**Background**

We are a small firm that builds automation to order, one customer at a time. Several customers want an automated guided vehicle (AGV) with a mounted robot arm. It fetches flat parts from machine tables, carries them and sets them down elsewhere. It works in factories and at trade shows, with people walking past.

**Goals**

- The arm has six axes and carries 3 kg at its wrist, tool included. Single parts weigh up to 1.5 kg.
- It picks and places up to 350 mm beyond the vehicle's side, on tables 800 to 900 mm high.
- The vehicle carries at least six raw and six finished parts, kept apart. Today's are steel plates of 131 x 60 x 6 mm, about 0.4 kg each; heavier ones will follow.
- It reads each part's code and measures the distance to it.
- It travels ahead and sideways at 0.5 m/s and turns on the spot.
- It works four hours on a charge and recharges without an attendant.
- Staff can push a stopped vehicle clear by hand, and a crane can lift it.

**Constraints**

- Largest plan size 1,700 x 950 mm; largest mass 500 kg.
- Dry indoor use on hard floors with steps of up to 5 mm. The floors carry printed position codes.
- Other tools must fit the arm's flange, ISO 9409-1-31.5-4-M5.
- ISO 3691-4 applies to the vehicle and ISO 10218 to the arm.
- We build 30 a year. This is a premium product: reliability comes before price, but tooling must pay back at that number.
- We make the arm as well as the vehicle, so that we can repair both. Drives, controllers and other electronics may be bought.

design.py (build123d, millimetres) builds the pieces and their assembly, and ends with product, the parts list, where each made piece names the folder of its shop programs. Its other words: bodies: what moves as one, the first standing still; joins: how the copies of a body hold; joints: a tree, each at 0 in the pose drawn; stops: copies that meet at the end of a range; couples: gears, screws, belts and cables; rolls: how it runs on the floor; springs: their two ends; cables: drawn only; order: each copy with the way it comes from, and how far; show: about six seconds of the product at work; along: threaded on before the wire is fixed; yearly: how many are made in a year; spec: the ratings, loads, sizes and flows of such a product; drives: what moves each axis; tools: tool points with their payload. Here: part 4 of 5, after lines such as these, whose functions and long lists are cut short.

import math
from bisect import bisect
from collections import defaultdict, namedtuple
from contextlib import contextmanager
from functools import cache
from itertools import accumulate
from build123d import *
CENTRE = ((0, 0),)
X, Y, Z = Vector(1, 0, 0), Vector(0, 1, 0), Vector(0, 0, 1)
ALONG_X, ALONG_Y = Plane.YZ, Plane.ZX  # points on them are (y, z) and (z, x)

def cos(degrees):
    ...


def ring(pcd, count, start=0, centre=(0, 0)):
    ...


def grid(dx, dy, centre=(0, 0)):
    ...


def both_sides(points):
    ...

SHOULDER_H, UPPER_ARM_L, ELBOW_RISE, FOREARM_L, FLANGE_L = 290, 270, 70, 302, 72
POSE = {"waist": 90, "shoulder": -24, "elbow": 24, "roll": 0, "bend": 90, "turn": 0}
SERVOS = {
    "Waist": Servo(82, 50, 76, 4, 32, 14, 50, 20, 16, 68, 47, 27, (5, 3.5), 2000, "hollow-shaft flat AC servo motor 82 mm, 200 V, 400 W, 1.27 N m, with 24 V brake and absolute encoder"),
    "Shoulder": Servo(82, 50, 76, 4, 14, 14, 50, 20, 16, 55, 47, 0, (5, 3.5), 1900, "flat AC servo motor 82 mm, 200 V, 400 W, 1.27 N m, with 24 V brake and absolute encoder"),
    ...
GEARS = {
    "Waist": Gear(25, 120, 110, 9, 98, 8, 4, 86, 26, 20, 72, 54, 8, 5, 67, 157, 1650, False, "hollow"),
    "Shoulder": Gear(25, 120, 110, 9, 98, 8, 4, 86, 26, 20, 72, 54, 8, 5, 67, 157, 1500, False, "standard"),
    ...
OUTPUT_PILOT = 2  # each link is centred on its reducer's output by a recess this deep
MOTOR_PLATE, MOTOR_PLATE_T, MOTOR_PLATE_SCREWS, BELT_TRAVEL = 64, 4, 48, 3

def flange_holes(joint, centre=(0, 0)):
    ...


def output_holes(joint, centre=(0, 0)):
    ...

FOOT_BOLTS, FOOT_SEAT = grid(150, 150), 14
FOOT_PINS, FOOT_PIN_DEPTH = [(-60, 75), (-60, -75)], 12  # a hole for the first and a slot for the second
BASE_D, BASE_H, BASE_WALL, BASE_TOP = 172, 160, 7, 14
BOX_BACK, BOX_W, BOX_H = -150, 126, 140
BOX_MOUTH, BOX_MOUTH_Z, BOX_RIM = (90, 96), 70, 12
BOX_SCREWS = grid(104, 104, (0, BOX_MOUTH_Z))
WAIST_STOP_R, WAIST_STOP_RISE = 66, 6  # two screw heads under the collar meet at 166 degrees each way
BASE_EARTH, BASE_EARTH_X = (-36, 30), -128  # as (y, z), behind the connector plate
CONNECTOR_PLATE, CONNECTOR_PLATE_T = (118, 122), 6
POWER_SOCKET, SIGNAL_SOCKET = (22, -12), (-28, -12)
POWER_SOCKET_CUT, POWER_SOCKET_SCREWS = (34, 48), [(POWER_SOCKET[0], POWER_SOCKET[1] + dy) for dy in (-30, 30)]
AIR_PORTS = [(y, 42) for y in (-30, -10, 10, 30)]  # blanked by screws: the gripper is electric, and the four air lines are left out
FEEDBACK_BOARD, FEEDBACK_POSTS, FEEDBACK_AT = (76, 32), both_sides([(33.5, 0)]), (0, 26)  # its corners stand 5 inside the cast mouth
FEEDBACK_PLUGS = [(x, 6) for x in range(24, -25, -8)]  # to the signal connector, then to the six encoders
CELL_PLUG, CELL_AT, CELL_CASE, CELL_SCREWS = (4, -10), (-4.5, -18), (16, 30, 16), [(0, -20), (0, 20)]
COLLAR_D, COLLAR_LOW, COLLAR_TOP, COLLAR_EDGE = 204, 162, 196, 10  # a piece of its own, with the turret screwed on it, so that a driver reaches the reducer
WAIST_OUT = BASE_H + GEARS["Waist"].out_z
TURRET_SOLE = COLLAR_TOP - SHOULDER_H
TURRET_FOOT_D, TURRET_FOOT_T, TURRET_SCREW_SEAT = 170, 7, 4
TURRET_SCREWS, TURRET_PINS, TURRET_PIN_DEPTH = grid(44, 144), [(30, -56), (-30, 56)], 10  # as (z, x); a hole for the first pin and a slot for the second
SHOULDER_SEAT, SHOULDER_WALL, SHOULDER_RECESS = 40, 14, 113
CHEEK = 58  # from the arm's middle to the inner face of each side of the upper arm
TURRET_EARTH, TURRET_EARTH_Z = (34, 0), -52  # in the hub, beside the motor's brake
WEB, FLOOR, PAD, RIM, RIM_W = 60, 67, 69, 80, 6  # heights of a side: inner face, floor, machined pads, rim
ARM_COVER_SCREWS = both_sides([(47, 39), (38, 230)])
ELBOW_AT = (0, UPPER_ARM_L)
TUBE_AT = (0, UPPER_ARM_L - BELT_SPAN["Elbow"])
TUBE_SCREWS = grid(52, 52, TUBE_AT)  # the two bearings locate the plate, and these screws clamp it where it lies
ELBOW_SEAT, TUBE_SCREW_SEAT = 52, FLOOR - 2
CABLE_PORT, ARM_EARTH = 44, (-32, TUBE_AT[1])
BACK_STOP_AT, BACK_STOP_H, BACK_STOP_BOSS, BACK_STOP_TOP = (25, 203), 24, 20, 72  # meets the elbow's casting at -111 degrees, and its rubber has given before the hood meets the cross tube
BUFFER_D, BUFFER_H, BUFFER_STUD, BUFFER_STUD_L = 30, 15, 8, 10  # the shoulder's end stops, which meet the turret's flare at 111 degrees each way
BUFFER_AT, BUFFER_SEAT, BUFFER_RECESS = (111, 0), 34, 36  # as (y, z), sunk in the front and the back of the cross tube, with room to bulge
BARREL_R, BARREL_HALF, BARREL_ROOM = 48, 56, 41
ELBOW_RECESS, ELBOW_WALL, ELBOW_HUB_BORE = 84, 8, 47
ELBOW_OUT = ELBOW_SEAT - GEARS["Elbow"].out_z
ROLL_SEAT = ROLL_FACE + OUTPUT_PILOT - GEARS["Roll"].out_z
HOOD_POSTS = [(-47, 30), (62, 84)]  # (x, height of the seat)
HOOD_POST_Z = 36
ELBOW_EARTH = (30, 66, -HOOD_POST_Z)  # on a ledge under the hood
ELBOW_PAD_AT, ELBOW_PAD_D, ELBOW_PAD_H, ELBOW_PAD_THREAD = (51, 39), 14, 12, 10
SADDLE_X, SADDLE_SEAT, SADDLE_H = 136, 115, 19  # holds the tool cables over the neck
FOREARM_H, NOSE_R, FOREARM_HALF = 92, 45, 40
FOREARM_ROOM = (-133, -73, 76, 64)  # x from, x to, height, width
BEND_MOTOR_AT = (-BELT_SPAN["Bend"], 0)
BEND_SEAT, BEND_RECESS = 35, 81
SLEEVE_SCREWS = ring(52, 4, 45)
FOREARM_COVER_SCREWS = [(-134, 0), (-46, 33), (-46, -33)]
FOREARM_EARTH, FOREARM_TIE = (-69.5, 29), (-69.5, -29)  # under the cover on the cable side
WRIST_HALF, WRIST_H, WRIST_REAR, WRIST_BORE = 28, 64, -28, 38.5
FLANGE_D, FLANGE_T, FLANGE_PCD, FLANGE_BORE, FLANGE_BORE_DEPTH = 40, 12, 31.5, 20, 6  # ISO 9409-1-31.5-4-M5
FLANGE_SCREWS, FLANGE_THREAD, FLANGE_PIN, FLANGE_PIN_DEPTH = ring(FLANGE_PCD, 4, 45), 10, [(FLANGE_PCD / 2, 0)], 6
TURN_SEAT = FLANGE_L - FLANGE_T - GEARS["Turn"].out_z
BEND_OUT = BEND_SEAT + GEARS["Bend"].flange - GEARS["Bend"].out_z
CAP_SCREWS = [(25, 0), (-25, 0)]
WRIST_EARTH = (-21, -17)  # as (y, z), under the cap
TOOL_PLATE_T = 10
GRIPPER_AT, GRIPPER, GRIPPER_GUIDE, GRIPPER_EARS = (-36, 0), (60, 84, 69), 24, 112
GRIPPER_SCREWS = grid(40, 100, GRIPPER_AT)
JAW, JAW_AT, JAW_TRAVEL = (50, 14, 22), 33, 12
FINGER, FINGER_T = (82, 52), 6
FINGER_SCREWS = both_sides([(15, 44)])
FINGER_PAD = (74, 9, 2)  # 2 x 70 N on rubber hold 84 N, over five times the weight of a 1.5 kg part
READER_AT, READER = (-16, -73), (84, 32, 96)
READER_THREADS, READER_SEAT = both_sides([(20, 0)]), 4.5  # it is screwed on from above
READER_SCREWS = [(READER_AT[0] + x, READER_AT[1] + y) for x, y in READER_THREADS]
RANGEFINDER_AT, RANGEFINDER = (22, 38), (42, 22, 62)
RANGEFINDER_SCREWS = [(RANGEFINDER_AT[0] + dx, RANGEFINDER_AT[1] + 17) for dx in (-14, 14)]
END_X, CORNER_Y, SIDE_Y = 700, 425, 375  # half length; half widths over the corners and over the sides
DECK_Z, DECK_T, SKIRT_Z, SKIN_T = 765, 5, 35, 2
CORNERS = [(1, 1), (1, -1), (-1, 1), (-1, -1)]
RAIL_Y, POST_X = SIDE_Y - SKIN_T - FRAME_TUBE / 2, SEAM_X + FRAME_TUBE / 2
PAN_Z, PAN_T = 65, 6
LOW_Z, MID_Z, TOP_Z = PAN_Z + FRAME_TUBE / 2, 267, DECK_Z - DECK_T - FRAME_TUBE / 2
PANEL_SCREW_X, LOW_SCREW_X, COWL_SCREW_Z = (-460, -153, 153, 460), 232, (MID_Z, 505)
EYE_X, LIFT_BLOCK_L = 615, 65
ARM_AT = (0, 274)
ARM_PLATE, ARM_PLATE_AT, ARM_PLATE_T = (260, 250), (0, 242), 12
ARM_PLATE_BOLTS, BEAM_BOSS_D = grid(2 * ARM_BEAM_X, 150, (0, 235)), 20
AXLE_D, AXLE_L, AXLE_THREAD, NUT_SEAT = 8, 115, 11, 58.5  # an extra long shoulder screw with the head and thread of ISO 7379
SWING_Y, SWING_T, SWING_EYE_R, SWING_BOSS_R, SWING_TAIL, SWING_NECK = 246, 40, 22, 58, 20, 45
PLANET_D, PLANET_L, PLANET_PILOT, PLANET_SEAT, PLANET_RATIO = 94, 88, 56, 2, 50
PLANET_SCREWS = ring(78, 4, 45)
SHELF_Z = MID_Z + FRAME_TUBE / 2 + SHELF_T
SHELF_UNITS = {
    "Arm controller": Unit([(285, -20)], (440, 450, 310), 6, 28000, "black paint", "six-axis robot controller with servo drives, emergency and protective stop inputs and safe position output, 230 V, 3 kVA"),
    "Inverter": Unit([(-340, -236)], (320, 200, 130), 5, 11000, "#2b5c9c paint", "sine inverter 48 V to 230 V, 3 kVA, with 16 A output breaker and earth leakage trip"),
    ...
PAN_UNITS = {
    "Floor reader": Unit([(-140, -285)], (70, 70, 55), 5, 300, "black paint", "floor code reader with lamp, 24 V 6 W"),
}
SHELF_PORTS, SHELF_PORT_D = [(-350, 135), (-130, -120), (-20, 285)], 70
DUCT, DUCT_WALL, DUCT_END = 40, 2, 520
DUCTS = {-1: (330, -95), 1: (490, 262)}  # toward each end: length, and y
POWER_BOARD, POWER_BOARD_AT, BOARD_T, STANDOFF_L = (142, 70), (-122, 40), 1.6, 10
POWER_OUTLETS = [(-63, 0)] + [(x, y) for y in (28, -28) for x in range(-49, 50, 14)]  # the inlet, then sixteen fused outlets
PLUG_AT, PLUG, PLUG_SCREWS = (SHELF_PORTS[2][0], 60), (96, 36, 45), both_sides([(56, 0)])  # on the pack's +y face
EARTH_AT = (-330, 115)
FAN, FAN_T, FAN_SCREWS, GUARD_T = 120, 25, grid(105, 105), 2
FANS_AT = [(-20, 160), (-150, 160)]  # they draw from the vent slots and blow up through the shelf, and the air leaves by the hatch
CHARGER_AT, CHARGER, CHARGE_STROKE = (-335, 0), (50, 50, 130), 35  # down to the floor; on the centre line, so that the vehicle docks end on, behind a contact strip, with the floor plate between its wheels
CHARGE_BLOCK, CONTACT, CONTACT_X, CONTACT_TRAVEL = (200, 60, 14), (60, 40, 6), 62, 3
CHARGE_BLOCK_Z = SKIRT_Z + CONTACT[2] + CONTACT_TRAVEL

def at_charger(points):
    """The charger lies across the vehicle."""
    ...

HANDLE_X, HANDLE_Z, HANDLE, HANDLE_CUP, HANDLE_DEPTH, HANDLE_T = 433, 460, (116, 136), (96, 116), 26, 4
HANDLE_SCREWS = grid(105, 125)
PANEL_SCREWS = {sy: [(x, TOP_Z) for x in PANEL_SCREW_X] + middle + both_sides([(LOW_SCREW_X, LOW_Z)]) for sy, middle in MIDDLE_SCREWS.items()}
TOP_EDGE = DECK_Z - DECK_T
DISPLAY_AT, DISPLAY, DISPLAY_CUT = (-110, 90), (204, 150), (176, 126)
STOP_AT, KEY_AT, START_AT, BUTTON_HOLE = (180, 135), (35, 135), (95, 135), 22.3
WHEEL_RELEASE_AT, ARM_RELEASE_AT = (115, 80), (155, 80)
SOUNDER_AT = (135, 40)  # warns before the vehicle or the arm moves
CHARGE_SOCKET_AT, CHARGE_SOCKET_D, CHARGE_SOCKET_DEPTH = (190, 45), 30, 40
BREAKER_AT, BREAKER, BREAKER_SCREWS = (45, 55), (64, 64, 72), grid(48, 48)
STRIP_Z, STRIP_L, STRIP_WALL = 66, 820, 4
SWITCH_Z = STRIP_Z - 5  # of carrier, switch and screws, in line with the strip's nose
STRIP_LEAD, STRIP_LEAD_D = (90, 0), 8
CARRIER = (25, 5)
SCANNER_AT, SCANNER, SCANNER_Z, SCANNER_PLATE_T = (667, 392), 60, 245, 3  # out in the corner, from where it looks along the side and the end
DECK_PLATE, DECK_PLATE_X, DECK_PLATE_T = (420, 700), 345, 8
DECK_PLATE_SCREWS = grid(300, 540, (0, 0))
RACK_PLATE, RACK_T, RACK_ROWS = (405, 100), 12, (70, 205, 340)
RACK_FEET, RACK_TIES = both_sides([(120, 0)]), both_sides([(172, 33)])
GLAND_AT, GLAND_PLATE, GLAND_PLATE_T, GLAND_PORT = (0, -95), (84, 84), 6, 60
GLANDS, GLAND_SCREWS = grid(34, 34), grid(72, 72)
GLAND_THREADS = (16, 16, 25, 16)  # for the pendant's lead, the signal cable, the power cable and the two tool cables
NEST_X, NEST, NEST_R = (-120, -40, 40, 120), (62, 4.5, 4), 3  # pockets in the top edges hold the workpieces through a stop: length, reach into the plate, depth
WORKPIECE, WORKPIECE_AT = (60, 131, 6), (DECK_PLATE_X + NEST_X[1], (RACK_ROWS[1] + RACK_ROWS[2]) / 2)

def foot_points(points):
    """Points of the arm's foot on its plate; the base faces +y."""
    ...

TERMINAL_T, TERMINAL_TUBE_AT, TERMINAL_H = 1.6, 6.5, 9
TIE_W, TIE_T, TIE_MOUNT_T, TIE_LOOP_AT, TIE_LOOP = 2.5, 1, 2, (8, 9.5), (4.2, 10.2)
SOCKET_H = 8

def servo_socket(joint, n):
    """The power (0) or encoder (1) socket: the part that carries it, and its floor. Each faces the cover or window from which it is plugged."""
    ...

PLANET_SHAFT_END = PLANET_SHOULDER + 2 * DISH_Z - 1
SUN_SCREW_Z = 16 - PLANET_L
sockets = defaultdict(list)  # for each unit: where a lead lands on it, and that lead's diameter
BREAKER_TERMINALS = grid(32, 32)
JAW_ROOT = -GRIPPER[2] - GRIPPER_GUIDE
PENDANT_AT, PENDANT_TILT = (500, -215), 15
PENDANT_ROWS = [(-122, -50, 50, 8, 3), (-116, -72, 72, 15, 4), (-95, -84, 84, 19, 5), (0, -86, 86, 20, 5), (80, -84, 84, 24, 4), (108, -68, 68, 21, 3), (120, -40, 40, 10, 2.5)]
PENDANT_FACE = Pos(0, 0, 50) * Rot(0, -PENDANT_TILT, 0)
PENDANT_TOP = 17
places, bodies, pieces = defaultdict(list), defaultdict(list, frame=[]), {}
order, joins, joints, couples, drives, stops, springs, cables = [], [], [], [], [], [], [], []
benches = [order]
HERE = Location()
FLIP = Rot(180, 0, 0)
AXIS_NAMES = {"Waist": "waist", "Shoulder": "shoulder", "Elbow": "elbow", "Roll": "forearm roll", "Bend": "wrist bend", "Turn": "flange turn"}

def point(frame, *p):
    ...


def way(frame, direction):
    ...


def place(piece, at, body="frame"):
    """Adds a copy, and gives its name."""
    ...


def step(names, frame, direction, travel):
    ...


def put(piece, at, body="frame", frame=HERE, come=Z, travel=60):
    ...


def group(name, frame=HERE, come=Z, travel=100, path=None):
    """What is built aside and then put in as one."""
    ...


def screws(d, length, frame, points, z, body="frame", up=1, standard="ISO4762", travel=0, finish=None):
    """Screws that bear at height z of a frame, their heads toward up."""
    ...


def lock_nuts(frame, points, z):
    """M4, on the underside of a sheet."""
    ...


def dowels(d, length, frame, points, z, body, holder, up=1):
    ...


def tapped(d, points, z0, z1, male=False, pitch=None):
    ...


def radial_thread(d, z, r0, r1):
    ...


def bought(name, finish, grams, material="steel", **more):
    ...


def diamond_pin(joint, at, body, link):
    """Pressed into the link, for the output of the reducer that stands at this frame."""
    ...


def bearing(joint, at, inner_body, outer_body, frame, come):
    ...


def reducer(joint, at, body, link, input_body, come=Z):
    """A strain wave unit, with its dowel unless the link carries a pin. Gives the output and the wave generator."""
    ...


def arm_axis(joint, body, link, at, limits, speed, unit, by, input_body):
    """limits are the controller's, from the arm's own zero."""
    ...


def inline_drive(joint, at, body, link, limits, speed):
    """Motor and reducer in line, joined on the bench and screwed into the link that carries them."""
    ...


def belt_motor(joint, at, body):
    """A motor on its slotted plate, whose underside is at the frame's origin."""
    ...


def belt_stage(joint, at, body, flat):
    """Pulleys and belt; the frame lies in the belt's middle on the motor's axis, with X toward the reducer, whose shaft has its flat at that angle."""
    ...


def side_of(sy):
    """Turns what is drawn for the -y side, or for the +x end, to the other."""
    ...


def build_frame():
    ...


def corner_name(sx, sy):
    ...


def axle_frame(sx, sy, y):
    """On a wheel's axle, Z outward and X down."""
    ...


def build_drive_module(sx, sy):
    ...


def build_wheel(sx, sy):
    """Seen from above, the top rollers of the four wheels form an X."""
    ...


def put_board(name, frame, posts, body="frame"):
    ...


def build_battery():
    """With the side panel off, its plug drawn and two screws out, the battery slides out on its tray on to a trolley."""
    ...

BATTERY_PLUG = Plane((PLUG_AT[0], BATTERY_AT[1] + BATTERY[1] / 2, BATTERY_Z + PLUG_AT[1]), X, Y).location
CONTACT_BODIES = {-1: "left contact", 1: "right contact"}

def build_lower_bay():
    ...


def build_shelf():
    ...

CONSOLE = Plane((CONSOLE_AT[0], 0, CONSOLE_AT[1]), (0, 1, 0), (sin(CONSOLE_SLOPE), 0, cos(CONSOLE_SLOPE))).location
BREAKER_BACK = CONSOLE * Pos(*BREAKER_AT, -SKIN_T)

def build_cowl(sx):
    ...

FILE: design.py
def build_covers():
    put("Deck", Pos(0, 0, TOP_EDGE))
    step([place("Eyebolt", Pos(x, y, DECK_Z)) for x, y in grid(2 * EYE_X, 2 * RAIL_Y)], HERE, Z, 30)
    put("Arm plate", Pos(0, 0, DECK_Z))
    screws(10, 40, HERE, ARM_PLATE_BOLTS, DECK_Z + ARM_PLATE_T, standard="ISO10642", finish="blackened steel")
    glands = Pos(*GLAND_AT, DECK_Z)
    put("Gland plate", glands)
    screws(4, 10, glands, GLAND_SCREWS, GLAND_PLATE_T)
    step([place("Cable gland" if thread == 16 else "Power cable gland", glands * Pos(x, y, GLAND_PLATE_T)) for thread, (x, y) in zip(GLAND_THREADS, GLANDS)], HERE, Z, 15)
    for sy, panel, handles in ((-1, "Hatch side panel", [-HANDLE_X]), (1, "Arm side panel", [-HANDLE_X, HANDLE_X])):
        face = side_of(sy) * Plane.XZ.offset(SIDE_Y - SKIN_T).location
        screws(5, 14, face, both_sides([(POST_X, z) for z in (*COWL_SCREW_Z, TOP_Z)]), SKIN_T, standard="ISO7380")
        with group(panel.lower(), face, Z, 60):
            put(panel, face)
            for x in handles:
                at = face * Pos(x, HANDLE_Z, SKIN_T)
                put("Recessed handle", at, "frame", face, Z, 35)
                screws(4, 12, at, HANDLE_SCREWS, HANDLE_T)
                lock_nuts(at, HANDLE_SCREWS, -SKIN_T)
        screws(5, 14, face, PANEL_SCREWS[sy], SKIN_T, standard="ISO7380")


def build_racks():
    for sx in (-1, 1):
        at = Pos(sx * DECK_PLATE_X, 0, DECK_Z)
        rows = [at * Pos(0, y, DECK_PLATE_T) * Rot(90, 0, 0) for y in RACK_ROWS]
        with group(f"{'rear' if sx > 0 else 'front'} rack"):
            middle = put("Middle rack plate", rows[1])
            screws(8, 40, rows[1], RACK_TIES, 20, standard="ROD")
            for up, row in ((1, rows[0]), (-1, rows[2])):
                step([place("Rack spacer", rows[1] * Pos(x, y, up * RACK_T / 2) * (HERE if up > 0 else FLIP)) for x, y in RACK_TIES], rows[1], up * Z, 20)
                outer = put("Rack plate", row * (HERE if up > 0 else OTHER_SIDE), "frame", row, up * Z, 20)
                screws(8, 25, row, RACK_TIES, up * RACK_T / 2, up=up, standard="ISO7380")
            put("Deck plate", at, come=-Z, travel=20)
            screws(6, 20, at, [(x, y) for x, _ in RACK_FEET for y in RACK_ROWS], 0, up=-1, standard="ISO10642")
        screws(5, 14, at, DECK_PLATE_SCREWS, DECK_PLATE_T, standard="ISO10642")
        workpiece = put("Workpiece", Pos(sx * WORKPIECE_AT[0], WORKPIECE_AT[1], DECK_Z + DECK_PLATE_T + RACK_PLATE[1] - NEST[2]), travel=20)
        joins.extend([workpiece, plate, "rests"] for plate in (middle, outer))
    top = PENDANT * PENDANT_FACE * Pos(0, 0, PENDANT_TOP)
    case = step([place("Pendant case", PENDANT), place("Pendant screen", top * Pos(-28, 0, 0)), place("Pendant stop collar", top * Pos(78, 42, 0)),
                 place("Pendant stop button", top * Pos(78, 42, 10)), place("Pendant joystick", top * Pos(78, -30, 0))], HERE, Z, 60)[0]
    joins.append([case, "Deck plate-2", "rests"])


PENDANT = Pos(*PENDANT_AT, DECK_Z + DECK_PLATE_T)
BASE = Pos(*ARM_AT, DECK_Z + ARM_PLATE_T) * Rot(0, 0, 90)
REAR = BASE * Plane((BOX_BACK, 0, BOX_MOUTH_Z), (0, -1, 0), (-1, 0, 0)).location
COLLAR = BASE * Rot(0, 0, POSE["waist"])
TURRET = COLLAR * Pos(0, 0, SHOULDER_H) * Rot(90, 0, 0)
UPPER_ARM = TURRET * Rot(0, 0, -POSE["shoulder"])
ELBOW = UPPER_ARM * Pos(*ELBOW_AT) * Rot(0, 0, -POSE["elbow"])
FOREARM = ELBOW * Pos(FOREARM_L, ELBOW_RISE) * Rot(POSE["roll"], 0, 0)
WRIST = FOREARM * Rot(0, 0, -POSE["bend"])
FLANGE = WRIST * ALONG_X.offset(FLANGE_L).location * Rot(0, 0, POSE["turn"])
TOOL = FLANGE * Rot(0, 180, 0)
OTHER_SIDE = Rot(0, 180, 0)
CELL = REAR * Pos(*CELL_AT) * OTHER_SIDE
EARTH_SEATS = {  # Z out of the seat, X toward the terminal's tube
    "frame": BASE * Plane((BASE_EARTH_X, *BASE_EARTH), Y, -X).location,
    "turret": TURRET * Plane((*TURRET_EARTH, TURRET_EARTH_Z), -Y, -Z).location,
    "upper arm": UPPER_ARM * OTHER_SIDE * Plane((*ARM_EARTH, FLOOR), -Y, Z).location,
    "elbow housing": ELBOW * Plane(ELBOW_EARTH, -X, Y).location,
    "forearm": FOREARM * Plane((*FOREARM_EARTH, -FOREARM_HALF), -Y, -Z).location,
    "wrist": WRIST * Plane((WRIST_REAR, *WRIST_EARTH), Z, -X).location,
}


def build_connector_plate():
    """It closes the base once the arm's leads are plugged."""
    inside, outside = REAR * OTHER_SIDE, REAR * Pos(0, 0, CONNECTOR_PLATE_T)
    with group("connector plate", REAR, Z, 40):
        put("Connector plate", REAR)
        put_board("Feedback board", inside * Pos(*FEEDBACK_AT), FEEDBACK_POSTS)
        put("Backup cell", CELL, "frame", CELL, Z, 25)
        screws(3, 6, CELL, CELL_SCREWS, 2)
        put("Power connector", outside * Pos(*POWER_SOCKET), "frame", REAR, Z, 20)
        screws(4, 10, outside, POWER_SOCKET_SCREWS, 4)
        put("Signal connector", outside * Pos(*SIGNAL_SOCKET), "frame", REAR, Z, 20)
        put("Panel nut M20", REAR * Pos(*SIGNAL_SOCKET) * FLIP, "frame", REAR, -Z, 20)
        screws(5, 6, outside, AIR_PORTS, 0)
    screws(4, 14, outside, [(y, z - BOX_MOUTH_Z) for y, z in BOX_SCREWS], 0)


def build_arm():
    dowels(6, 20, HERE, foot_points(FOOT_PINS), DECK_Z + 1, "frame", "Arm plate-1")
    put("Arm base", BASE, travel=30)
    screws(10, 25, BASE, FOOT_BOLTS, FOOT_SEAT)
    gear = BASE * Pos(0, 0, BASE_H)
    inline_drive("Waist", gear, "frame", "turret", (-165, 165), 250)
    put("Stop spacer", BASE * Pos(-WAIST_STOP_R, 0, BASE_H), travel=15)
    screws(10, 20, BASE, [(-WAIST_STOP_R, 0)], BASE_H + WAIST_STOP_RISE)
    sole = TURRET * ALONG_Y.location
    with group("collar", travel=30):
        collar = put("Collar", COLLAR, "turret")
        diamond_pin("Waist", gear, "turret", collar)
        dowels(6, 16, sole, TURRET_PINS, TURRET_SOLE - 7, "turret", collar)
        screws(10, 16, COLLAR, [(WAIST_STOP_R, 0)], WAIST_OUT - OUTPUT_PILOT, "turret", -1)
    screws(5, 16, COLLAR, output_holes("Waist"), COLLAR_TOP - 6, "turret")
    put("Turret", TURRET, "turret", travel=30)
    screws(6, 16, sole, TURRET_SCREWS, TURRET_SOLE + TURRET_SCREW_SEAT, "turret", finish="zinc steel")

    gear = TURRET * Pos(0, 0, SHOULDER_SEAT)
    inline_drive("Shoulder", gear, "turret", "upper arm", (-110, 110), 250)
    with group("upper arm", UPPER_ARM, Z, 150):
        diamond_pin("Shoulder", gear, "upper arm", put("Upper arm", UPPER_ARM, "upper arm"))
        put("Elbow back stop", UPPER_ARM * Pos(*BACK_STOP_AT, CHEEK) * FLIP, "upper arm", UPPER_ARM, -Z, 15)
        for side in (-1, 1):
            at = UPPER_ARM * Plane((side * BUFFER_SEAT, *BUFFER_AT), Y, side * X).location
            put("Shoulder buffer", at, "upper arm", at, Z, 20)
    screws(5, 16, UPPER_ARM, output_holes("Shoulder"), PAD, "upper arm")

    gear = UPPER_ARM * Pos(*ELBOW_AT, ELBOW_SEAT) * FLIP
    unit = reducer("Elbow", gear, "upper arm", "elbow housing", "elbow input")
    screws(3, 14, gear, flange_holes("Elbow"), GEARS["Elbow"].flange, "upper arm")
    plate = UPPER_ARM * Pos(*TUBE_AT, PAD) * Rot(0, 0, 90)
    by = belt_motor("Elbow", plate, "upper arm")
    belt_stage("Elbow", plate * Pos(0, 0, MOTOR_PLATE_T + 9), "upper arm", -90)
    arm_axis("Elbow", "upper arm", "elbow housing", gear, (-110, 70), 250, unit, by, "elbow input")
    with group("elbow housing", ELBOW, -Z, 130):
        diamond_pin("Elbow", gear, "elbow housing", put("Elbow housing", ELBOW, "elbow housing"))
        put("Elbow stop pad", ELBOW * Pos(*ELBOW_PAD_AT, BARREL_HALF), "elbow housing", ELBOW, Z, 15)
    screws(4, 14, ELBOW, output_holes("Elbow"), ELBOW_OUT - ELBOW_WALL, "elbow housing", -1)
    far = UPPER_ARM * OTHER_SIDE
    with group("upper arm plate", far, Z, 30):
        cheek = put("Upper arm plate", far, "upper arm")
        for joint, at, inner in (("Shoulder", TURRET, "turret"), ("Elbow", ELBOW, "elbow housing")):
            joins.append([bearing(joint, at * OTHER_SIDE * Pos(0, 0, CHEEK), inner, "upper arm", far, -Z)[1], cheek, "press"])
    screws(5, 18, far, TUBE_SCREWS, TUBE_SCREW_SEAT, "upper arm")

    gear = ELBOW * Pos(0, ELBOW_RISE, 0) * ALONG_X.offset(ROLL_SEAT).location
    inline_drive("Roll", gear, "elbow housing", "forearm", (-160, 160), 320)
    with group("forearm", FOREARM, X, 30):
        diamond_pin("Roll", gear, "forearm", put("Forearm", FOREARM, "forearm"))
    screws(3, 12, FOREARM * ALONG_X.location, output_holes("Roll"), FOREARM_ROOM[0], "forearm")
    plate = FOREARM * Pos(*BEND_MOTOR_AT, FOREARM_HALF)
    by = belt_motor("Bend", plate, "forearm")
    gear = FOREARM * Pos(0, 0, BEND_SEAT + GEARS["Bend"].flange) * FLIP
    with group("wrist", FOREARM, X, 100):
        wrist = put("Wrist", WRIST, "wrist")
        diamond_pin("Bend", gear, "wrist", wrist)
    unit = reducer("Bend", gear, "forearm", "wrist", "bend input", -Z)
    screws(3, 10, gear, flange_holes("Bend"), 0, "forearm", -1)
    screws(3, 10, WRIST, output_holes("Bend"), BEND_OUT - 5, "wrist", -1)
    belt_stage("Bend", plate * Pos(0, 0, 10.75), "forearm", 0)
    arm_axis("Bend", "forearm", "wrist", gear, (-120, 120), 320, unit, by, "bend input")
    rings = bearing("Bend", WRIST * Pos(0, 0, -WRIST_HALF), "forearm", "wrist", WRIST, -Z)
    far = FOREARM * OTHER_SIDE * Pos(0, 0, FOREARM_HALF)
    put("Wrist sleeve", far, "forearm", far, Z, 30)
    screws(3, 12, far, SLEEVE_SCREWS, 4, "forearm", standard="ISO10642")
    joins.append([rings[1], wrist, "press"])

    inline_drive("Turn", WRIST * ALONG_X.offset(TURN_SEAT).location, "wrist", "tool", (-400, 400), 420)
    with group("tool flange", FLANGE, Z, 15):
        dowels(5, 12, FLANGE, FLANGE_PIN, -5.5, "tool", put("Tool flange", FLANGE, "tool"))
    screws(3, 10, FLANGE, output_holes("Turn"), -FLANGE_BORE_DEPTH, "tool", travel=25)

    for link, at in EARTH_SEATS.items():
        put("Earth terminal", at, link, at, Z, 35)
        screws(4, 8, at, CENTRE, TERMINAL_T, link, travel=35, finish="zinc steel")
    at = FOREARM * Plane((*FOREARM_TIE, -FOREARM_HALF), Y, -Z).location
    put("Cable tie mount", at, "forearm", at, Z, 20)
    screws(3, 8, at, CENTRE, TIE_MOUNT_T, "forearm", travel=20)
    tie = place("Cable tie", WRIST * ALONG_X.offset(WRIST_REAR - 1.5 - TIE_W).location, "wrist")
    benches[-1].append({"put": [tie], "in_place": "tied"})
    joins.append([tie, "Turn motor encoder-1", "tie"])

    cap = WRIST * Plane((WRIST_REAR, 0, 0), (0, 1, 0), (-1, 0, 0)).location
    put("Wrist cap", cap, "wrist", cap, Z, 50)
    screws(3, 10, cap, CAP_SCREWS, 4, "wrist", travel=45)
    for side in (HERE, FLIP):
        cover = FOREARM * side * Pos(0, 0, FOREARM_HALF)
        put("Forearm cover", cover, "forearm", cover, Z, 30)
        screws(3, 10, cover, FOREARM_COVER_SCREWS, 4, "forearm")
    put("Cable saddle", ELBOW * Pos(SADDLE_X, SADDLE_SEAT) * Rot(-90, 0, 0), "elbow housing", ELBOW, Y, 10)
    put("Elbow hood", ELBOW, "elbow housing", ELBOW, Y, 100)
    for x, top in HOOD_POSTS:
        screws(4, 12, ELBOW * ALONG_Y.location, both_sides([(HOOD_POST_Z, x)]), top + 4, "elbow housing")
    for side in (HERE, OTHER_SIDE):
        cover = UPPER_ARM * side * Pos(0, 0, RIM)
        put("Upper arm cover", cover, "upper arm", cover, Z, 30)
        screws(4, 10, cover, ARM_COVER_SCREWS, 4, "upper arm")


GRIPPER_FRAME = TOOL * Pos(*GRIPPER_AT, -TOOL_PLATE_T)
FINGER_TIP, FINGER_PAD_AT = JAW_ROOT - JAW[2] + 7 - FINGER_SCREWS[0][1], 5


def build_tool():
    under = TOOL * Pos(0, 0, -TOOL_PLATE_T)
    put("Tool plate", TOOL, "tool", TOOL, -Z, 20)
    screws(5, 12, under, FLANGE_SCREWS, 5.5, "tool", -1, travel=25)
    put("Rangefinder", under * Pos(*RANGEFINDER_AT), "tool", TOOL, -Z, 20)
    screws(4, 12, under, RANGEFINDER_SCREWS, -4, "tool", -1)
    sides = {"first jaw": GRIPPER_FRAME, "second jaw": GRIPPER_FRAME * Rot(0, 0, 180)}
    case, guide, *jaws = step([place("Gripper body", GRIPPER_FRAME, "tool"), place("Gripper guide", GRIPPER_FRAME, "tool"), *(place("Gripper jaw", at, name) for name, at in sides.items())], TOOL, -Z, 140)
    screws(4, 12, under, GRIPPER_SCREWS, -5, "tool", -1)
    for (name, at), jaw in zip(sides.items(), jaws):
        face = at * Pos(0, JAW_AT + JAW[1] / 2, FINGER_TIP) * Rot(90, 180, 0)
        with group(name + " finger", at, -Z, 60):
            finger = put("Finger", face, name)
            joins.append([put("Finger pad", face * Pos(0, FINGER_PAD_AT, -FINGER_PAD[2]), name, face, -Z, 10), finger, "glue"])
        screws(4, 12, face, FINGER_SCREWS, FINGER_T, name)
        joints.append({"name": name, "type": "slide", "on": "tool", "moves": name, "at": point(at, 0, JAW_AT, JAW_ROOT), "axis": way(at, -Y), "range": [0, JAW_TRAVEL]})
        stops.extend({"joint": name, "at": end, "between": [jaw, guide]} for end in (0, JAW_TRAVEL))
    step([place(f"Part reader {part}", under * Pos(*READER_AT), "tool") for part in ("foot", "case", "lens")], TOOL, -Y, 60)
    screws(4, 12, TOOL, READER_SCREWS, -READER_SEAT, "tool", travel=20)
    couples.append({"follows": "second jaw", "drive": "first jaw", "ratio": 1, "between": jaws[::-1], "unit": True})
    drives.append({"joint": "first jaw", "by": [guide, jaws[0]], "rated": 140, "peak": 140, "speed": 50, "brake": True})


build_frame()
build_lower_bay()
for corner in CORNERS:
    build_drive_module(*corner)
for corner in CORNERS:
    build_wheel(*corner)
build_battery()
build_shelf()
for end in (-1, 1):
    build_cowl(end)
build_covers()
build_arm()
build_connector_plate()
build_tool()
build_racks()


# ================================================================ cables
BLACK_SHEATH, GREY_SHEATH, RED_SHEATH, ORANGE_SHEATH, GREEN_SHEATH, EARTH_SHEATH = "black rubber", "#8f9194 plastic", "#a3202a plastic", "#d9731c plastic", "#2f7d46 plastic", "#a8b820 plastic"
YELLOW_SHEATH = "#d8b820 plastic"
TRUNK_Z = 470  # leads between the units on the shelf run at about this height


def on(body, frame, *points):
    """Corners of a cable's run that a moving link carries."""
    return [(body, point(frame, *p)) for p in points]


def add_socket(at, heading, d):
    """Notes a socket on the electrical unit, if any, on which a lead ends."""
    for name, unit in {**SHELF_UNITS, **PAN_UNITS}.items():
        spot, (w, deep, h) = at - places[name][0].position, unit.size
        if abs(spot.X) <= w / 2 and abs(spot.Y) <= deep / 2 and 0 < spot.Z <= h:
            sockets[name].append((Plane(spot, z_dir=heading), d))


def cable(d, finish, *corners, bend=6):
    """A cable along straight runs; each corner is rounded to its own radius or to bend diameters, or as far as its runs allow."""
    owners, spots, radii = zip(*[(c[0], Vector(c[1]), c[2] if c[2:] else bend * d) if isinstance(c[0], str) else ("frame", Vector(c), bend * d) for c in corners])
    runs = [b - a for a, b in zip(spots, spots[1:])]
    ways = [run.normalized() for run in runs]
    backs = [0, *(r * math.tan(math.radians(a.get_angle(b)) / 2) for r, a, b in zip(radii[1:], ways, ways[1:])), 0]
    shares = [min(1, run.length / max(a + b, 1)) for run, a, b in zip(runs, backs, backs[1:])]
    marks = [(owners[0], spots[0], ways[0])]
    for k in range(1, len(runs)):
        back = backs[k] * min(shares[k - 1], shares[k])
        marks += [(owners[k], spots[k] - ways[k - 1] * back, ways[k - 1]), (owners[k], spots[k] + ways[k] * back, ways[k])]
    marks.append((owners[-1], spots[-1], ways[-1]))
    marks = [a for a, b in zip(marks, marks[1:]) if (b[1] - a[1]).length > 1] + marks[-1:]
    for at, heading in ((spots[0], ways[0]), (spots[-1], -ways[-1])):
        add_socket(at, heading, d)
    cables.append({"d": d, "finish": finish, "through": [[body, [round(v, 2) for v in at], [round(v, 4) for v in heading]] for body, at, heading in marks]})


def socket(name, dx, dy, k=0):
    """A terminal on top of a unit on the shelf."""
    unit = SHELF_UNITS[name]
    return unit.at[k][0] + dx, unit.at[k][1] + dy, SHELF_Z + unit.size[2]


def controller_socket(y, z):
    unit = SHELF_UNITS["Arm controller"]
    return unit.at[0][0] - unit.size[0] / 2, y, z


def outlet(k):
    return POWER_BOARD_AT[0] + POWER_OUTLETS[k][0], POWER_BOARD_AT[1] + POWER_OUTLETS[k][1], SHELF_Z + STANDOFF_L + BOARD_T


def arch(a, b, z=TRUNK_Z):
    """Up from a, across at height z, and down to b."""
    return a, (*a[:2], z), (*b[:2], z), b


def port(k, dx, dy, z):
    return SHELF_PORTS[k][0] + dx, SHELF_PORTS[k][1] + dy, z


def ducted(start, sx, k, x, z):
    """Lead number k of the duct toward one end: it drops in from height z, and runs out as far as x."""
    length, y = DUCTS[sx]
    lane = (y + 7 * (k % 4 - 1.5), SHELF_Z + 9 + 7 * (k // 4))
    return *arch(start, (sx * (DUCT_END - length + 8 + 8 * (k // 4)), *lane), z), (x, *lane)


def to_console(start, k, at, depth, z):
    back = [point(CONSOLE, *at, -75), point(CONSOLE, *at, -depth)]
    run, rise = ducted(start, 1, k, back[0][0], z), 440 + 6 * k
    return *run, (*run[-1][:2], rise), (*back[0][:2], rise), *back


def through_gland(k, low, high, dx=0):
    return [(GLAND_AT[0] + GLANDS[k][0] + dx, GLAND_AT[1] + GLANDS[k][1], z) for z in (low, DECK_Z - 10, DECK_Z + 30, high)]


def from_controller(k, low, high, dx=0):
    x, y, z = controller_socket(GLAND_AT[1] + GLANDS[k][1], low)
    return (x, y, z), (x - SOCKET_H, y, z), *through_gland(k, low, high, dx)


def to_controller(start, y, z):
    return start, (*start[:2], z), (20, y, z), controller_socket(y, z)


def plugged(frame, joint, n, out=0):
    """A point on the line of a motor's socket; the frame lies on the motor's flange."""
    return point(frame * servo_socket(joint, n)[1].location, 0, 0, out)

def wire_supply():
    def from_plug(x, z, up):
        start = point(BATTERY_PLUG, x, 0, PLUG[2])
        return start, (start[0], start[1] + up, start[2]), (start[0], start[1] + up, z)

    def breaker(k, z):
        return [(*point(BREAKER_BACK, *BREAKER_TERMINALS[k], -BREAKER[2] - 30)[:2], z), *(point(BREAKER_BACK, *BREAKER_TERMINALS[k], -BREAKER[2] - out) for out in (30, 0))]

    for k, (side, finish) in enumerate(((-1, BLACK_SHEATH), (1, RED_SHEATH))):
        z, y = 520 + 12 * k, 310
        feed, back = breaker(2 + k, z), breaker(k, z - 130)
        cable(10, finish, *from_plug(14 * side, z, 50), (100, y, z), (feed[0][0], y, z), *feed)
        terminal = socket("Distribution block", 15 * side, 28)
        cable(10, finish, terminal, (*terminal[:2], back[0][2]), (back[0][0], terminal[1], back[0][2]), *back, bend=4)
        cable(10, finish, *arch(socket("Distribution block", 15 * side, -28), socket("Inverter", 130, 20 * side - 55), TRUNK_Z + 8 * side + 30))
        (x, y), = at_charger([(CONTACT_X * side, 0)])
        run, lane = from_plug(36 * side, 232, 25 + 4 * side), -266 - 4 * side
        cable(6, finish, *run, (lane, *run[-1][1:]), (lane, y, run[-1][2]), *on("charging rod", HERE, (x, y, 262), (x, y, 70)),
              *on(CONTACT_BODIES[side], HERE, (x, y, CHARGE_BLOCK_Z - CONTACT_TRAVEL)), bend=4)
        run = from_plug(25 * side, 560 + 4 * side, 49 - 11 * side)
        back = [point(CONSOLE, CHARGE_SOCKET_AT[0] + 5 * side, CHARGE_SOCKET_AT[1], -CHARGE_SOCKET_DEPTH - out) for out in (35, 0)]
        cable(6, finish, *run, (back[0][0], *run[-1][1:]), (*back[0][:2], run[-1][2]), *back, bend=4)
    cable(10, GREY_SHEATH, *arch(socket("Distribution block", 0, -10), socket("Contactor", 0, -20), TRUNK_Z - 40))
    cable(10, GREY_SHEATH, *arch(socket("Distribution block", -19, 6), socket("Fuse box", -12, -42), TRUNK_Z - 40))
    cable(10, GREY_SHEATH, *arch(socket("Contactor", -15, 15), socket("Fuse box", 12, -10), TRUNK_Z - 30))
    for k in range(2):  # from the live and to the switched side, each through a 3 A fuse
        cable(4, GREY_SHEATH, *arch(socket("Fuse box", 12, 26 + 14 * k), socket("Precharge unit", 10 - 20 * k, -18), TRUNK_Z - 15 - 6 * k))
    cable(7, GREY_SHEATH, *arch(socket("Fuse box", 12, 8), socket("Converter", 50, -30), TRUNK_Z + 65))
    cable(5, EARTH_SHEATH, *arch(socket("Inverter", 60, 80), (EARTH_AT[0] - 2, EARTH_AT[1] + 2, PAN_Z + 6), TRUNK_Z + 50))
    cable(9, BLACK_SHEATH, *to_controller(socket("Inverter", 130, 60), -200, 555))
    cable(6, GREY_SHEATH, *arch(socket("Converter", -60, -30), outlet(0), TRUNK_Z - 80))
    cable(4, GREY_SHEATH, *arch(outlet(1), socket("Computer", 80, -45), TRUNK_Z + 45))
    cable(4, GREY_SHEATH, *arch(outlet(2), safety_socket(0), TRUNK_Z - 30))
    for k, (x, y) in enumerate(FANS_AT):
        cable(4, GREY_SHEATH, *arch(outlet(8 - k), (x, y - FAN / 2 - 15, SHELF_Z + 12), TRUNK_Z - 110)[:-1], (x, y - FAN / 2 - 15, SHELF_Z + 12), (x, y - FAN / 2, SHELF_Z + 12), bend=3.5)


def safety_socket(k):
    return socket("Safety relay", 14 * (k % 4) - 21, 42 - 20 * (k // 4))


def wire_wheels():
    release = socket("Wheel driver", 10, 6)
    cable(4, GREY_SHEATH, *to_console(outlet(13), 9, (WHEEL_RELEASE_AT[0] - 4, WHEEL_RELEASE_AT[1]), 45, TRUNK_Z + 24))
    cable(4, GREY_SHEATH, *to_console(release, 10, (WHEEL_RELEASE_AT[0] + 4, WHEEL_RELEASE_AT[1]), 45, TRUNK_Z + 30))
    for k, (sx, sy) in enumerate(CORNERS):
        swing, flange = corner_name(sx, sy) + " swing arm", axle_frame(sx, sy, SWING_Y + PLANET_SEAT - PLANET_L)
        cable(7, GREY_SHEATH, *arch(socket("Fuse box", -13, 40 - 14 * k), socket("Wheel driver", 0, -45, k), TRUNK_Z + 5))
        cable(4, GREY_SHEATH, *arch(outlet(9 + k), socket("Wheel driver", 0, -32, k), TRUNK_Z + 14 + 5 * k))
        for y, finish, first in ((-20, GREEN_SHEATH, socket("Computer", 60, -45)), (-7, YELLOW_SHEATH, safety_socket(12)), (6, GREY_SHEATH, None)):  # bus, safe stop and brake release go from driver to driver
            if k or first:
                cable(4, finish, *arch(socket("Wheel driver", 10, y, k), socket("Wheel driver", -10, y, k - 1) if k else first, TRUNK_Z - 20))
        for n, finish in enumerate((ORANGE_SHEATH, GREEN_SHEATH)):
            end, z = plugged(flange, "Wheel", n), 205 + 12 * (k % 2)
            down, lane = port(0, 18 - 12 * k, 14 * n - 7, z), -228 - 12 * n
            detour = [(-296 + 12 * n, 112 + 12 * n, z), (-296 + 12 * n, lane, z), (300 + 12 * n, lane, z)] if sx > 0 else [(-385 - 12 * n, 60, z)] if sy < 0 else [(-400, 180 - 12 * n, z), (-470, 170 - 12 * n, z)]
            cable(SERVOS["Wheel"].leads[n], finish, *arch(socket("Wheel driver", 0, 45 - 25 * n, k), down, TRUNK_Z + 8 * k), *detour, (swing, [*end[:2], z]), (swing, end), bend=4)


def wire_sensors():
    reader, rod = PAN_UNITS["Floor reader"], PAN_Z + CHARGER[2]
    for n, finish in enumerate((GREY_SHEATH, GREEN_SHEATH)):  # supply, then data
        feeds = [socket("Computer", 30 - 20 * k, -45) for k in range(5)] if n else [outlet(3), safety_socket(14), outlet(5), outlet(6), outlet(14)]
        lane, z = 10 * n - 5, TRUNK_Z + 85 + 10 * n
        x, y = reader.at[0][0] + lane, reader.at[0][1]
        cable(4, finish, *arch(feeds[0], port(1, lane - 12, 0, 262), z - 70), (x, y, 262), (x, y, PAN_Z + reader.size[2]))
        x, y = CHARGER_AT[0] + lane - 10, CHARGER_AT[1]
        cable(4, finish, *arch(feeds[1], port(0, lane - 5, -21, 250), z - 30), (x, y, 250), (x, y, rod))
        for sx, feed in zip((-1, 1), feeds[2:]):
            x, y = sx * (SCANNER_AT[0] + lane), sx * (SCANNER_AT[1] - SCANNER / 2)
            run = ducted(feed, sx, n, x, z - 100)
            cable(4, finish, *run, (*run[-1][:2], SCANNER_Z - 25), (x, y, SCANNER_Z - 25))
        cable(4, finish, *to_console(feeds[4], 3 + n, (DISPLAY_AT[0] + 2 * lane, DISPLAY_AT[1]), 32, z - 95))
    cable(5, GREEN_SHEATH, *to_controller(socket("Computer", 80, 0), 120, 585))
    cable(4, GREY_SHEATH, *to_console(socket("Computer", 80, 40), 11, SOUNDER_AT, 45, TRUNK_Z + 110))


def wire_safety():
    for k, at in enumerate((STOP_AT, KEY_AT, START_AT)):
        cable(4, YELLOW_SHEATH, *to_console(safety_socket(1 + k), 5 + k, at, 45, TRUNK_Z - 20 + 5 * k))
    for k, sx in enumerate((-1, 1)):
        run = ducted(safety_socket(4 + 3 * k), sx, 3 if sx < 0 else 8, sx * (SCANNER_AT[0] + 15), TRUNK_Z + 12)
        cable(4, YELLOW_SHEATH, *run, (*run[-1][:2], SCANNER_Z - 25), (run[-1][0], sx * (SCANNER_AT[1] - SCANNER / 2), SCANNER_Z - 25))
        y, x = sx * STRIP_LEAD[0], sx * (END_X + STRIP_WALL + CARRIER[1])
        cable(4, YELLOW_SHEATH, *ducted(safety_socket(5 + k), sx, 2, sx * 590, TRUNK_Z - 5), (sx * 590, y, SWITCH_Z + 50), (sx * 615, y, SWITCH_Z), (x, y, SWITCH_Z))
    cable(4, GREEN_SHEATH, *arch(safety_socket(8), socket("Computer", 80, 20), TRUNK_Z + 105))
    cable(4, YELLOW_SHEATH, *arch(safety_socket(16), socket("Precharge unit", 10, 18), TRUNK_Z - 35))
    cable(4, YELLOW_SHEATH, *arch(safety_socket(17), socket("Contactor", 15, 20), TRUNK_Z - 30))
    for k, z in ((10, 450), (11, 435), (18, 450), (19, 435)):  # to the arm's emergency stop input, from the pendant's stop button, to its protective stop input, and from its "arm folded" output
        cable(4, YELLOW_SHEATH, *to_controller(safety_socket(k), safety_socket(k)[1], z))
    for k, feed in ((13, 4), (9, 15)):  # push rod and tool are fed through the two relays
        cable(4, GREY_SHEATH, *arch(outlet(feed), safety_socket(k), TRUNK_Z + 36))
    top, back = socket("Arm controller", 190, 200), [point(CONSOLE, *ARM_RELEASE_AT, -depth) for depth in (80, 45)]
    cable(4, GREY_SHEATH, top, (*top[:2], back[0][2]), *back, bend=4)


def wire_deck():
    top, plug = socket("Arm controller", -200, -92), [point(REAR, *POWER_SOCKET, CONNECTOR_PLATE_T + 90 + out) for out in (25, 0)]
    cable(17, GREY_SHEATH, top, (*top[:2], top[2] + 35), *through_gland(2, DECK_Z - 50, DECK_Z + 100), *plug, bend=3.1)
    plug = [point(REAR, *SIGNAL_SOCKET, CONNECTOR_PLATE_T + 62 + out) for out in (30, 0)]
    cable(8, GREY_SHEATH, *from_controller(1, 500, plug[0][2] + 12), *plug)
    lying, hanging = DECK_Z + 4, -SIDE_Y - 20
    cable(7, RED_SHEATH, *from_controller(0, 590, DECK_Z + 58), (-62, -135, DECK_Z + 58), (-85, -175, lying), (-110, -262, lying), (-10, -290, lying),
          (55, -345, lying + 16), (100, hanging, lying + 20), (155, hanging, 725), (205, hanging, 565), (295, hanging, 520), (405, hanging, 575), (408, hanging, 700), (345, hanging, 795),
          (335, -300, 815), (345, PENDANT_AT[1], 794), point(PENDANT * PENDANT_FACE, PENDANT_ROWS[0][0], 0, 0), bend=30)
    under = TOOL * Pos(0, 0, -TOOL_PLATE_T)
    ends = {-1: [point(under, GRIPPER_AT[0] - GRIPPER[0] / 2 - out, 0, -22) for out in (45, 0)], 1: [point(under, READER_AT[0] - READER[0] / 2 - out, READER_AT[1], -18) for out in (45, 0)]}
    for side, tail in ends.items():
        y = ARM_AT[1] - 3 * side
        start = from_controller(3, 560, DECK_Z + 48, 2.55) if side > 0 else (safety_socket(15), (*safety_socket(15)[:2], 620), *through_gland(3, 700, DECK_Z + 52, -2.55))
        cable(5, BLACK_SHEATH, *start, (56 + 3 * side, -45, DECK_Z + 70), (68 + 3 * side, 60, DECK_Z + 115), (105 + 3 * side, 185, 920),
              *on("turret", HERE, (112, y + 10, 985)), *on("upper arm", HERE, (198, y + 10, 1165)), *on("elbow housing", HERE, (223, y + 10, 1300), (211, y, 1408), (166, y, 1448), (60, y, 1448)),
              *on("forearm", HERE, (-110, y, 1447), (-235, y, 1466)), *on("wrist", HERE, (-305, (y + tail[0][1]) / 2, 1380)), *[("tool", p) for p in tail], bend=30)
    x, y = RANGEFINDER_AT[0], RANGEFINDER_AT[1] - RANGEFINDER[1] / 2
    cable(4, BLACK_SHEATH, *on("tool", under, (x - 8, READER_AT[1] + READER[1] / 2, -18), (x - 8, y, -18)))
    cable(4, BLACK_SHEATH, *on("tool", under, (x, y, -45), (x, 0, -45), (GRIPPER_AT[0] + GRIPPER[0] / 2, 0, -45)), bend=4)


COVER_LANE, HARNESS_BEND, HUB_LANE_R = -85, 3.1, 32.5
HARNESS_LANES = {"Shoulder": (-2.4, 2.4), "Elbow": (7.5, -7.5), "Roll": (-12, 12), "Bend": (-16.3, 16.3), "Turn": (-20.3, 20.3)}  # across the arm, for the power and the encoder lead
MOTOR_FLANGES = {joint: places[f"{joint} motor stator"][0] for joint in AXIS_NAMES}
# Across the wrist bend three leads lie one on the other in a flat coil under the forearm's cover, which winds up like a clock spring: 560 mm are free between the two ties
COIL_R, COIL_FROM, COIL_SWEEP, CURL_R, CURL_SWEEP = (35, 25), 255, 780, 12, 135
COIL_LEVELS, WRIST_LANES, WRIST_RUN_Z = (-46.5, -50.4, -53.4), (5, 1, -3.2), -16.3  # for the power, the encoder and the earth lead
COIL_LANE = FOREARM_TIE[1] + TIE_LOOP_AT[0]
CAP_TURN, EARTH_D = -54, 2


def wound(centre, r0, r1, start, sweep, z):
    """The corners, with their radii, of an arc or a spiral beside the forearm."""
    count = math.ceil(sweep / 90)
    turns = [(r0 + (r1 - r0) * (k + 0.5) / count, start + sweep * (k + 0.5) / count) for k in range(count)]
    return [("forearm", point(FOREARM, *ring(2 * r / cos(sweep / count / 2), 1, angle, centre)[0], z), r) for r, angle in turns]


def across_bend(n):
    """From the tie on the forearm round the coil, through the sleeve, and into the wrist beside the motor."""
    z, end = COIL_LEVELS[n], COIL_FROM + COIL_SWEEP
    (x, y), = ring(2 * (COIL_R[1] - CURL_R), 1, end)
    dive = CURL_R + COIL_LEVELS[0] - z
    return [*on("forearm", FOREARM, (FOREARM_TIE[0] + 12, COIL_LANE, z)), *wound((0, 0), *COIL_R, COIL_FROM, COIL_SWEEP, z), *wound((x, y), CURL_R, CURL_R, end, CURL_SWEEP, z),
            ("forearm", point(FOREARM, x - dive, y + CURL_R, z), dive), *on("wrist", WRIST, (-y - CURL_R, x - dive, WRIST_RUN_Z))]


def arm_run(joint, n, u, v):
    """From under the waist, at (u, v) in its hollow shaft, to a motor's socket."""
    lane, side = HARNESS_LANES[joint][n], 2 * n - 1
    hub = -math.sqrt(HUB_LANE_R ** 2 - lane ** 2)
    run = on("frame", BASE, (-70, v, 26 - u), (u, v, 26 - u), (u, v, 100)) + on("turret", TURRET, (v, TURRET_SOLE - 10, u), (v, -66, u), (lane, -66, -40.5), (lane, hub, -40.5))
    link = {"Shoulder": "turret", "Elbow": "upper arm", "Roll": "elbow housing", "Bend": "forearm", "Turn": "wrist"}[joint]
    end = (link, plugged(MOTOR_FLANGES[joint], joint, n))
    if joint == "Shoulder":
        return [*run, (link, plugged(MOTOR_FLANGES[joint], joint, n, -hub)), end]
    run += on("turret", TURRET, (lane, hub, COVER_LANE)) + on("upper arm", UPPER_ARM, (lane, 20, COVER_LANE))
    if joint == "Elbow":
        return [*run, *on(link, UPPER_ARM, (lane, TUBE_AT[1], COVER_LANE)), end]
    near = side * {"Roll": 2.2, "Bend": 6.5, "Turn": 10.7}[joint]
    y, z = (0, 13 * side) if joint == "Roll" else (2.3 * side, 2.3 if joint == "Bend" else -2.3)
    run += on("upper arm", UPPER_ARM, (lane, TUBE_AT[1] + 30, COVER_LANE), (near, UPPER_ARM_L - 45, COVER_LANE), (near, UPPER_ARM_L, COVER_LANE))
    run += on("elbow housing", ELBOW, (near, 0, z), (near, ELBOW_RISE + y, z))
    if joint == "Bend":
        run += [*on(link, FOREARM, (-120.5, y, z)), (link, plugged(MOTOR_FLANGES[joint], joint, n, 120.5 + BEND_MOTOR_AT[0]))]
    elif joint == "Turn":
        run += on("forearm", FOREARM, (-125, y, z), (-120 - 4 * n, COIL_LANE, COIL_LEVELS[n])) + across_bend(n)
        run += [*on(link, WRIST, (CAP_TURN, WRIST_LANES[n], WRIST_RUN_Z + 2)), (link, plugged(MOTOR_FLANGES[joint], joint, n, 20))]
    return [*run, end]


def wire_arm():
    """Each motor has a lead for its phases, earth and brake, and a screened one for its encoder. They are loose fine-stranded cores in a braid,
    which take the twist in the hollow shafts; the pins are pushed into their plugs after threading."""
    board = REAR * OTHER_SIDE * Pos(*FEEDBACK_AT, STANDOFF_L + BOARD_T)
    cable(5, GREEN_SHEATH, point(REAR, *SIGNAL_SOCKET, CONNECTOR_PLATE_T - 12), point(REAR, *SIGNAL_SOCKET, -40), point(board, *FEEDBACK_PLUGS[0], 28), point(board, *FEEDBACK_PLUGS[0], 0), bend=4)
    cable(2, RED_SHEATH, point(CELL, 0, 0, CELL_CASE[2]), point(CELL, 0, 0, 32), point(board, *CELL_PLUG, 20), point(board, *CELL_PLUG, 0))
    bundle = ring(17, 10, 90)
    for k, joint in enumerate(AXIS_NAMES):
        pins = (POWER_SOCKET[0] + 10 * (k % 3 - 1), POWER_SOCKET[1] + 10 - 20 * (k // 3))
        starts = [[point(REAR, *pins, CONNECTOR_PLATE_T - 12), point(REAR, *pins, -32)], [point(board, *FEEDBACK_PLUGS[k + 1], out) for out in (0, 32 - 2 * k)]]
        for n, finish in enumerate((ORANGE_SHEATH, GREEN_SHEATH)):
            run = arm_run(joint, n, *bundle[2 * k - 2 + n]) if k else [plugged(MOTOR_FLANGES[joint], joint, n, out) for out in (30, 0)]
            cable(SERVOS[joint].leads[n], finish, *starts[n], *run, bend=HARNESS_BEND)


def wire_earth():
    """From the power connector's earth pin to the base's earth screw, and on across each joint to that of the next link."""
    def terminal(link, side, out):
        return on(link, EARTH_SEATS[link], *[(TERMINAL_TUBE_AT, side * EARTH_D / 2, TERMINAL_H + z) for z in (out, 0)])

    pin, lane, near, over = (POWER_SOCKET[0], POWER_SOCKET[1] - 19), 24.2, 14.4, COVER_LANE - 6
    hub = -math.sqrt(HUB_LANE_R ** 2 - lane ** 2)
    runs = {  # toward each link: its corners, and how far in front of the terminal the lead turns
        "frame": (on("frame", REAR, (*pin, CONNECTOR_PLATE_T - 12), (*pin, -24)) + on("frame", BASE, (-126, -9, 33), (-143.5, -15, 31)), 6.5),
        "turret": (on("frame", BASE, (-143.5, -15, 27), (-70, 0, 26), (0, 0, 26), (0, 0, 100))
                   + on("turret", TURRET, (0, TURRET_SOLE - 10, 0), (0, -66, 0), (lane, -66, -40.5), (lane, hub, -40.5), (lane, hub, -80)), 30),
        "upper arm": (on("turret", TURRET, (0, 0, over)) + on("upper arm", UPPER_ARM, (0, 30, over)), 15),
        "elbow housing": (on("upper arm", UPPER_ARM, (lane, TUBE_AT[1] + 30, COVER_LANE), (near, UPPER_ARM_L - 45, COVER_LANE), (near, UPPER_ARM_L, COVER_LANE))
                          + on("elbow housing", ELBOW, (near, 0, ELBOW_EARTH[2]), (10, 82, ELBOW_EARTH[2])), 7),
        "forearm": (on("elbow housing", ELBOW, (-24, 82, -14), (-24, ELBOW_RISE, 0)) + on("forearm", FOREARM, (-126, 0, 0), (-121, 21, -55.5)), 6.5),
        "wrist": (on("forearm", FOREARM, (-84, 6, -55.5), (-84, COIL_LANE, COIL_LEVELS[2])) + across_bend(2) + on("wrist", WRIST, (-44, WRIST_LANES[2], WRIST_RUN_Z + 2)), 7),
    }
    start = []
    for link, (corners, out) in runs.items():
        cable(EARTH_D, EARTH_SHEATH, *start, *corners, *terminal(link, -1, out), bend=HARNESS_BEND)
        start = terminal(link, 1, out)[::-1]


for wiring in (wire_supply, wire_wheels, wire_sensors, wire_safety, wire_deck, wire_arm, wire_earth):
    wiring()

WHITE, ORANGE = "#dcd8cf paint", "#dd5a14 paint"
STEEL, SHEET, ALUMINIUM, CAST = "mild steel S235", "steel DC01", "aluminium 6061-T6", "aluminium A356"
MADE = [
    (STEEL, WHITE, "Bottom plate, Low rail, Middle rail, Top rail, Cross rail, Arm beam, Post, Strut, Lifting block, Beam boss, Sill, Bumper beam, Bumper stub, Battery runner, Battery tray, Scanner plate, Deck"),
    (SHEET, WHITE, "Hatch side panel, Arm side panel, End panel, Console end panel, Corner cover, Slotted corner cover, Slot floor, Console"),
    (SHEET, "zinc steel", "Shelf"),
    (STEEL, "zinc steel", "Hinge seat, Keeper, Spring cap, End washer"),
    (STEEL, "steel", "Roller core, Roller spacer"),
    ("alloy steel 42CrMo4", "blackened steel", "Pivot pin"),
    ("spring steel", "blackened steel", "Wheel spring, Contact spring"),
    ("steel C45", "blackened steel", "Tool flange"),
    (ALUMINIUM, "aluminium", "Right wheel plate, Left wheel plate, Wheel hub, Swing arm, Strip carrier, Motor plate, Wrist sleeve, Connector plate"),
    (ALUMINIUM, "#18181a paint", "Deck plate, Rack plate, Middle rack plate, Rack spacer, Gland plate, Tool plate, Finger"),
    (STEEL, "#18181a paint", "Arm plate"),
    (ALUMINIUM, ORANGE, "Collar, Wrist"),
    (CAST, ORANGE, "Arm base, Turret, Upper arm, Upper arm plate, Elbow housing, Forearm"),
    ("PA12", ORANGE, "Upper arm cover, Elbow hood, Forearm cover, Wrist cap"),
    ("PA12", "black plastic", "Recessed handle"),
    ("TPU", "#2a2a2a plastic", "Roller tread"),
    ("rubber EPDM", "black rubber", "Contact strip, Strip cap, Finger pad"),
    ("acetal (POM)", "white plastic", "Charging block"),
    ("copper", "copper", "Charging contact"),
    ("FR4", "green plastic", "Power board, Feedback board"),
]
pieces.update({name: {"folder": name.lower().replace(" ", "_"), "material": material, "finish": finish} for material, finish, names in MADE for name in names.split(", ")})
PLANETARY = "planetary reducer 50 to 1, 57 N m, 30 mm keyed shaft, 6000 N radial"
PUSH_ROD = "electric cylinder (linear actuator) with motor 24 V 20 W and driver, 200 N, stroke 35, self-locking"
GRIPPER_NAME = "servo parallel gripper with motor 24 V 20 W, driver and rack and pinion, 140 N, stroke 24"
READER_NAME = "code reader camera with lamp, 24 V 5 W"
PENDANT_NAME = "teach pendant with touch screen and stop button, 24 V"
BUTTON_THREAD = tapped(22, CENTRE, 0, -14, True, 1.5)
pieces.update({
    **{f"Washer M{d}": {"bought": f"ISO7089 M{d}"} for d in (5, 8)},
    "Wide washer M6": bought("large washer ISO7093 M6, 18 x 1.6", "zinc steel", 2.8),
    "Tray sleeve": bought("steel spacer sleeve 10 x 6.4 x 7", "zinc steel", 2.5),
    "Contact sleeve": bought("steel spacer sleeve 8 x 5.3 x 10", "zinc steel", 2.2),
    "Lock nut M4": {"bought": "ISO10511 M4"},
    "Stop spacer": bought("steel spacer sleeve 18 x 10.5 x 6", "zinc steel", 8),
    "Cable saddle": bought("cable holder on an M4 stud, for two 5 mm cables", "light grey plastic", 2, "PA6", threads=tapped(4, CENTRE, 0, -6, True)),
    "Nut M12": {"bought": "ISO4032 M12"},
    "Thin nut M12": {"bought": "ISO4035 M12"},
    "Flange nut M6": bought("flange nut DIN 6923 M6, serrated", "zinc steel", 3.3, threads=tapped(6, CENTRE, 0, 6)),
    "Shoulder screw": bought("extra long shoulder screw 8 x 115, M6, class 12.9", "blackened steel", 53, threads=tapped(6, CENTRE, -AXLE_L, -AXLE_L - AXLE_THREAD, True)),
    "Workpiece": bought("sample workpiece, plate 131 x 60 x 6", "white plastic", 66, "acetal (POM)", prop=True),
    "Panel nut M20": bought("panel nut M20 x 1", "zinc steel", 6, threads=tapped(20, CENTRE, 0, 4, pitch=1)),
    "Panel nut M22": bought("panel nut M22 x 1.5", "zinc steel", 8, threads=tapped(22, CENTRE, 0, 5, pitch=1.5)),
    "Panel nut M30": bought("panel nut M30 x 1.5", "zinc steel", 16, threads=tapped(30, CENTRE, 0, 5, pitch=1.5)),
    "Standoff": bought("hexagon standoff M3 x 10, male and female", "brass", 2, "brass", threads=tapped(3, CENTRE, 0, -6, True) + tapped(3, CENTRE, STANDOFF_L, STANDOFF_L - 7)),
    "Eyebolt": bought("eye bolt DIN580 M16, 700 kg, steel C15E, zinc-plated", "zinc steel", 273, threads=tapped(16, CENTRE, 0, -27, True)),
    "Cable gland": bought("cable gland M16 x 1.5, nickel-plated brass", "bright steel", 24, "brass", threads=tapped(16, CENTRE, 0, -8, True, 1.5)),
    "Power cable gland": bought("EMC cable gland M25 x 1.5, cable 10 to 17 mm, nickel-plated brass", "bright steel", 55, "brass", threads=tapped(25, CENTRE, 0, -8, True, 1.5)),
    "Earth terminal": bought("bare ring terminal 2.5 mm2, M4, angled 90 degrees", "bright steel", 1.5, "copper"),
    "Cable tie mount": bought("screw-on cable tie mount M3, with tie", "black plastic", 1, "PA6"),
    "Cable tie": bought("cable tie 2.5 x 140", "black plastic", 0.4, "PA6", flexible=True),
    "Pivot bush": bought("flanged composite dry bush 16 x 18 x 17", "bronze", 8),
    "Elbow stop pad": bought("stop bolt M8, class 12.9, with rubber-sleeved head 14 x 12", "black rubber", 11, threads=tapped(8, CENTRE, 0, -ELBOW_PAD_THREAD, True)),
    "Elbow back stop": bought("stop bolt M8, class 12.9, with rubber-sleeved head 14 x 24", "black rubber", 18, threads=tapped(8, CENTRE, 0, -ELBOW_PAD_THREAD, True)),
    "Shoulder buffer": bought("stop buffer 30 x 15, polyurethane 80 Shore A, on a steel plate with M8 x 10 stud", "black rubber", 24, "rubber", threads=tapped(BUFFER_STUD, CENTRE, 0, -BUFFER_STUD_L, True)),
    "Wheel reducer housing": bought(PLANETARY, "grey steel", 2200, threads=tapped(8, PLANET_SCREWS, 0, -16) + tapped(4, ring(SERVOS["Wheel"].pcd, 4, 45), -PLANET_L, 10 - PLANET_L)),
    "Wheel reducer output": bought(PLANETARY, "bright steel", 1350, threads=tapped(8, CENTRE, PLANET_SHAFT_END, PLANET_SHAFT_END - 20)),
    "Wheel reducer input": bought(PLANETARY, "bright steel", 150, threads=radial_thread(5, SUN_SCREW_Z, 15, SERVOS["Wheel"].shaft / 2)),
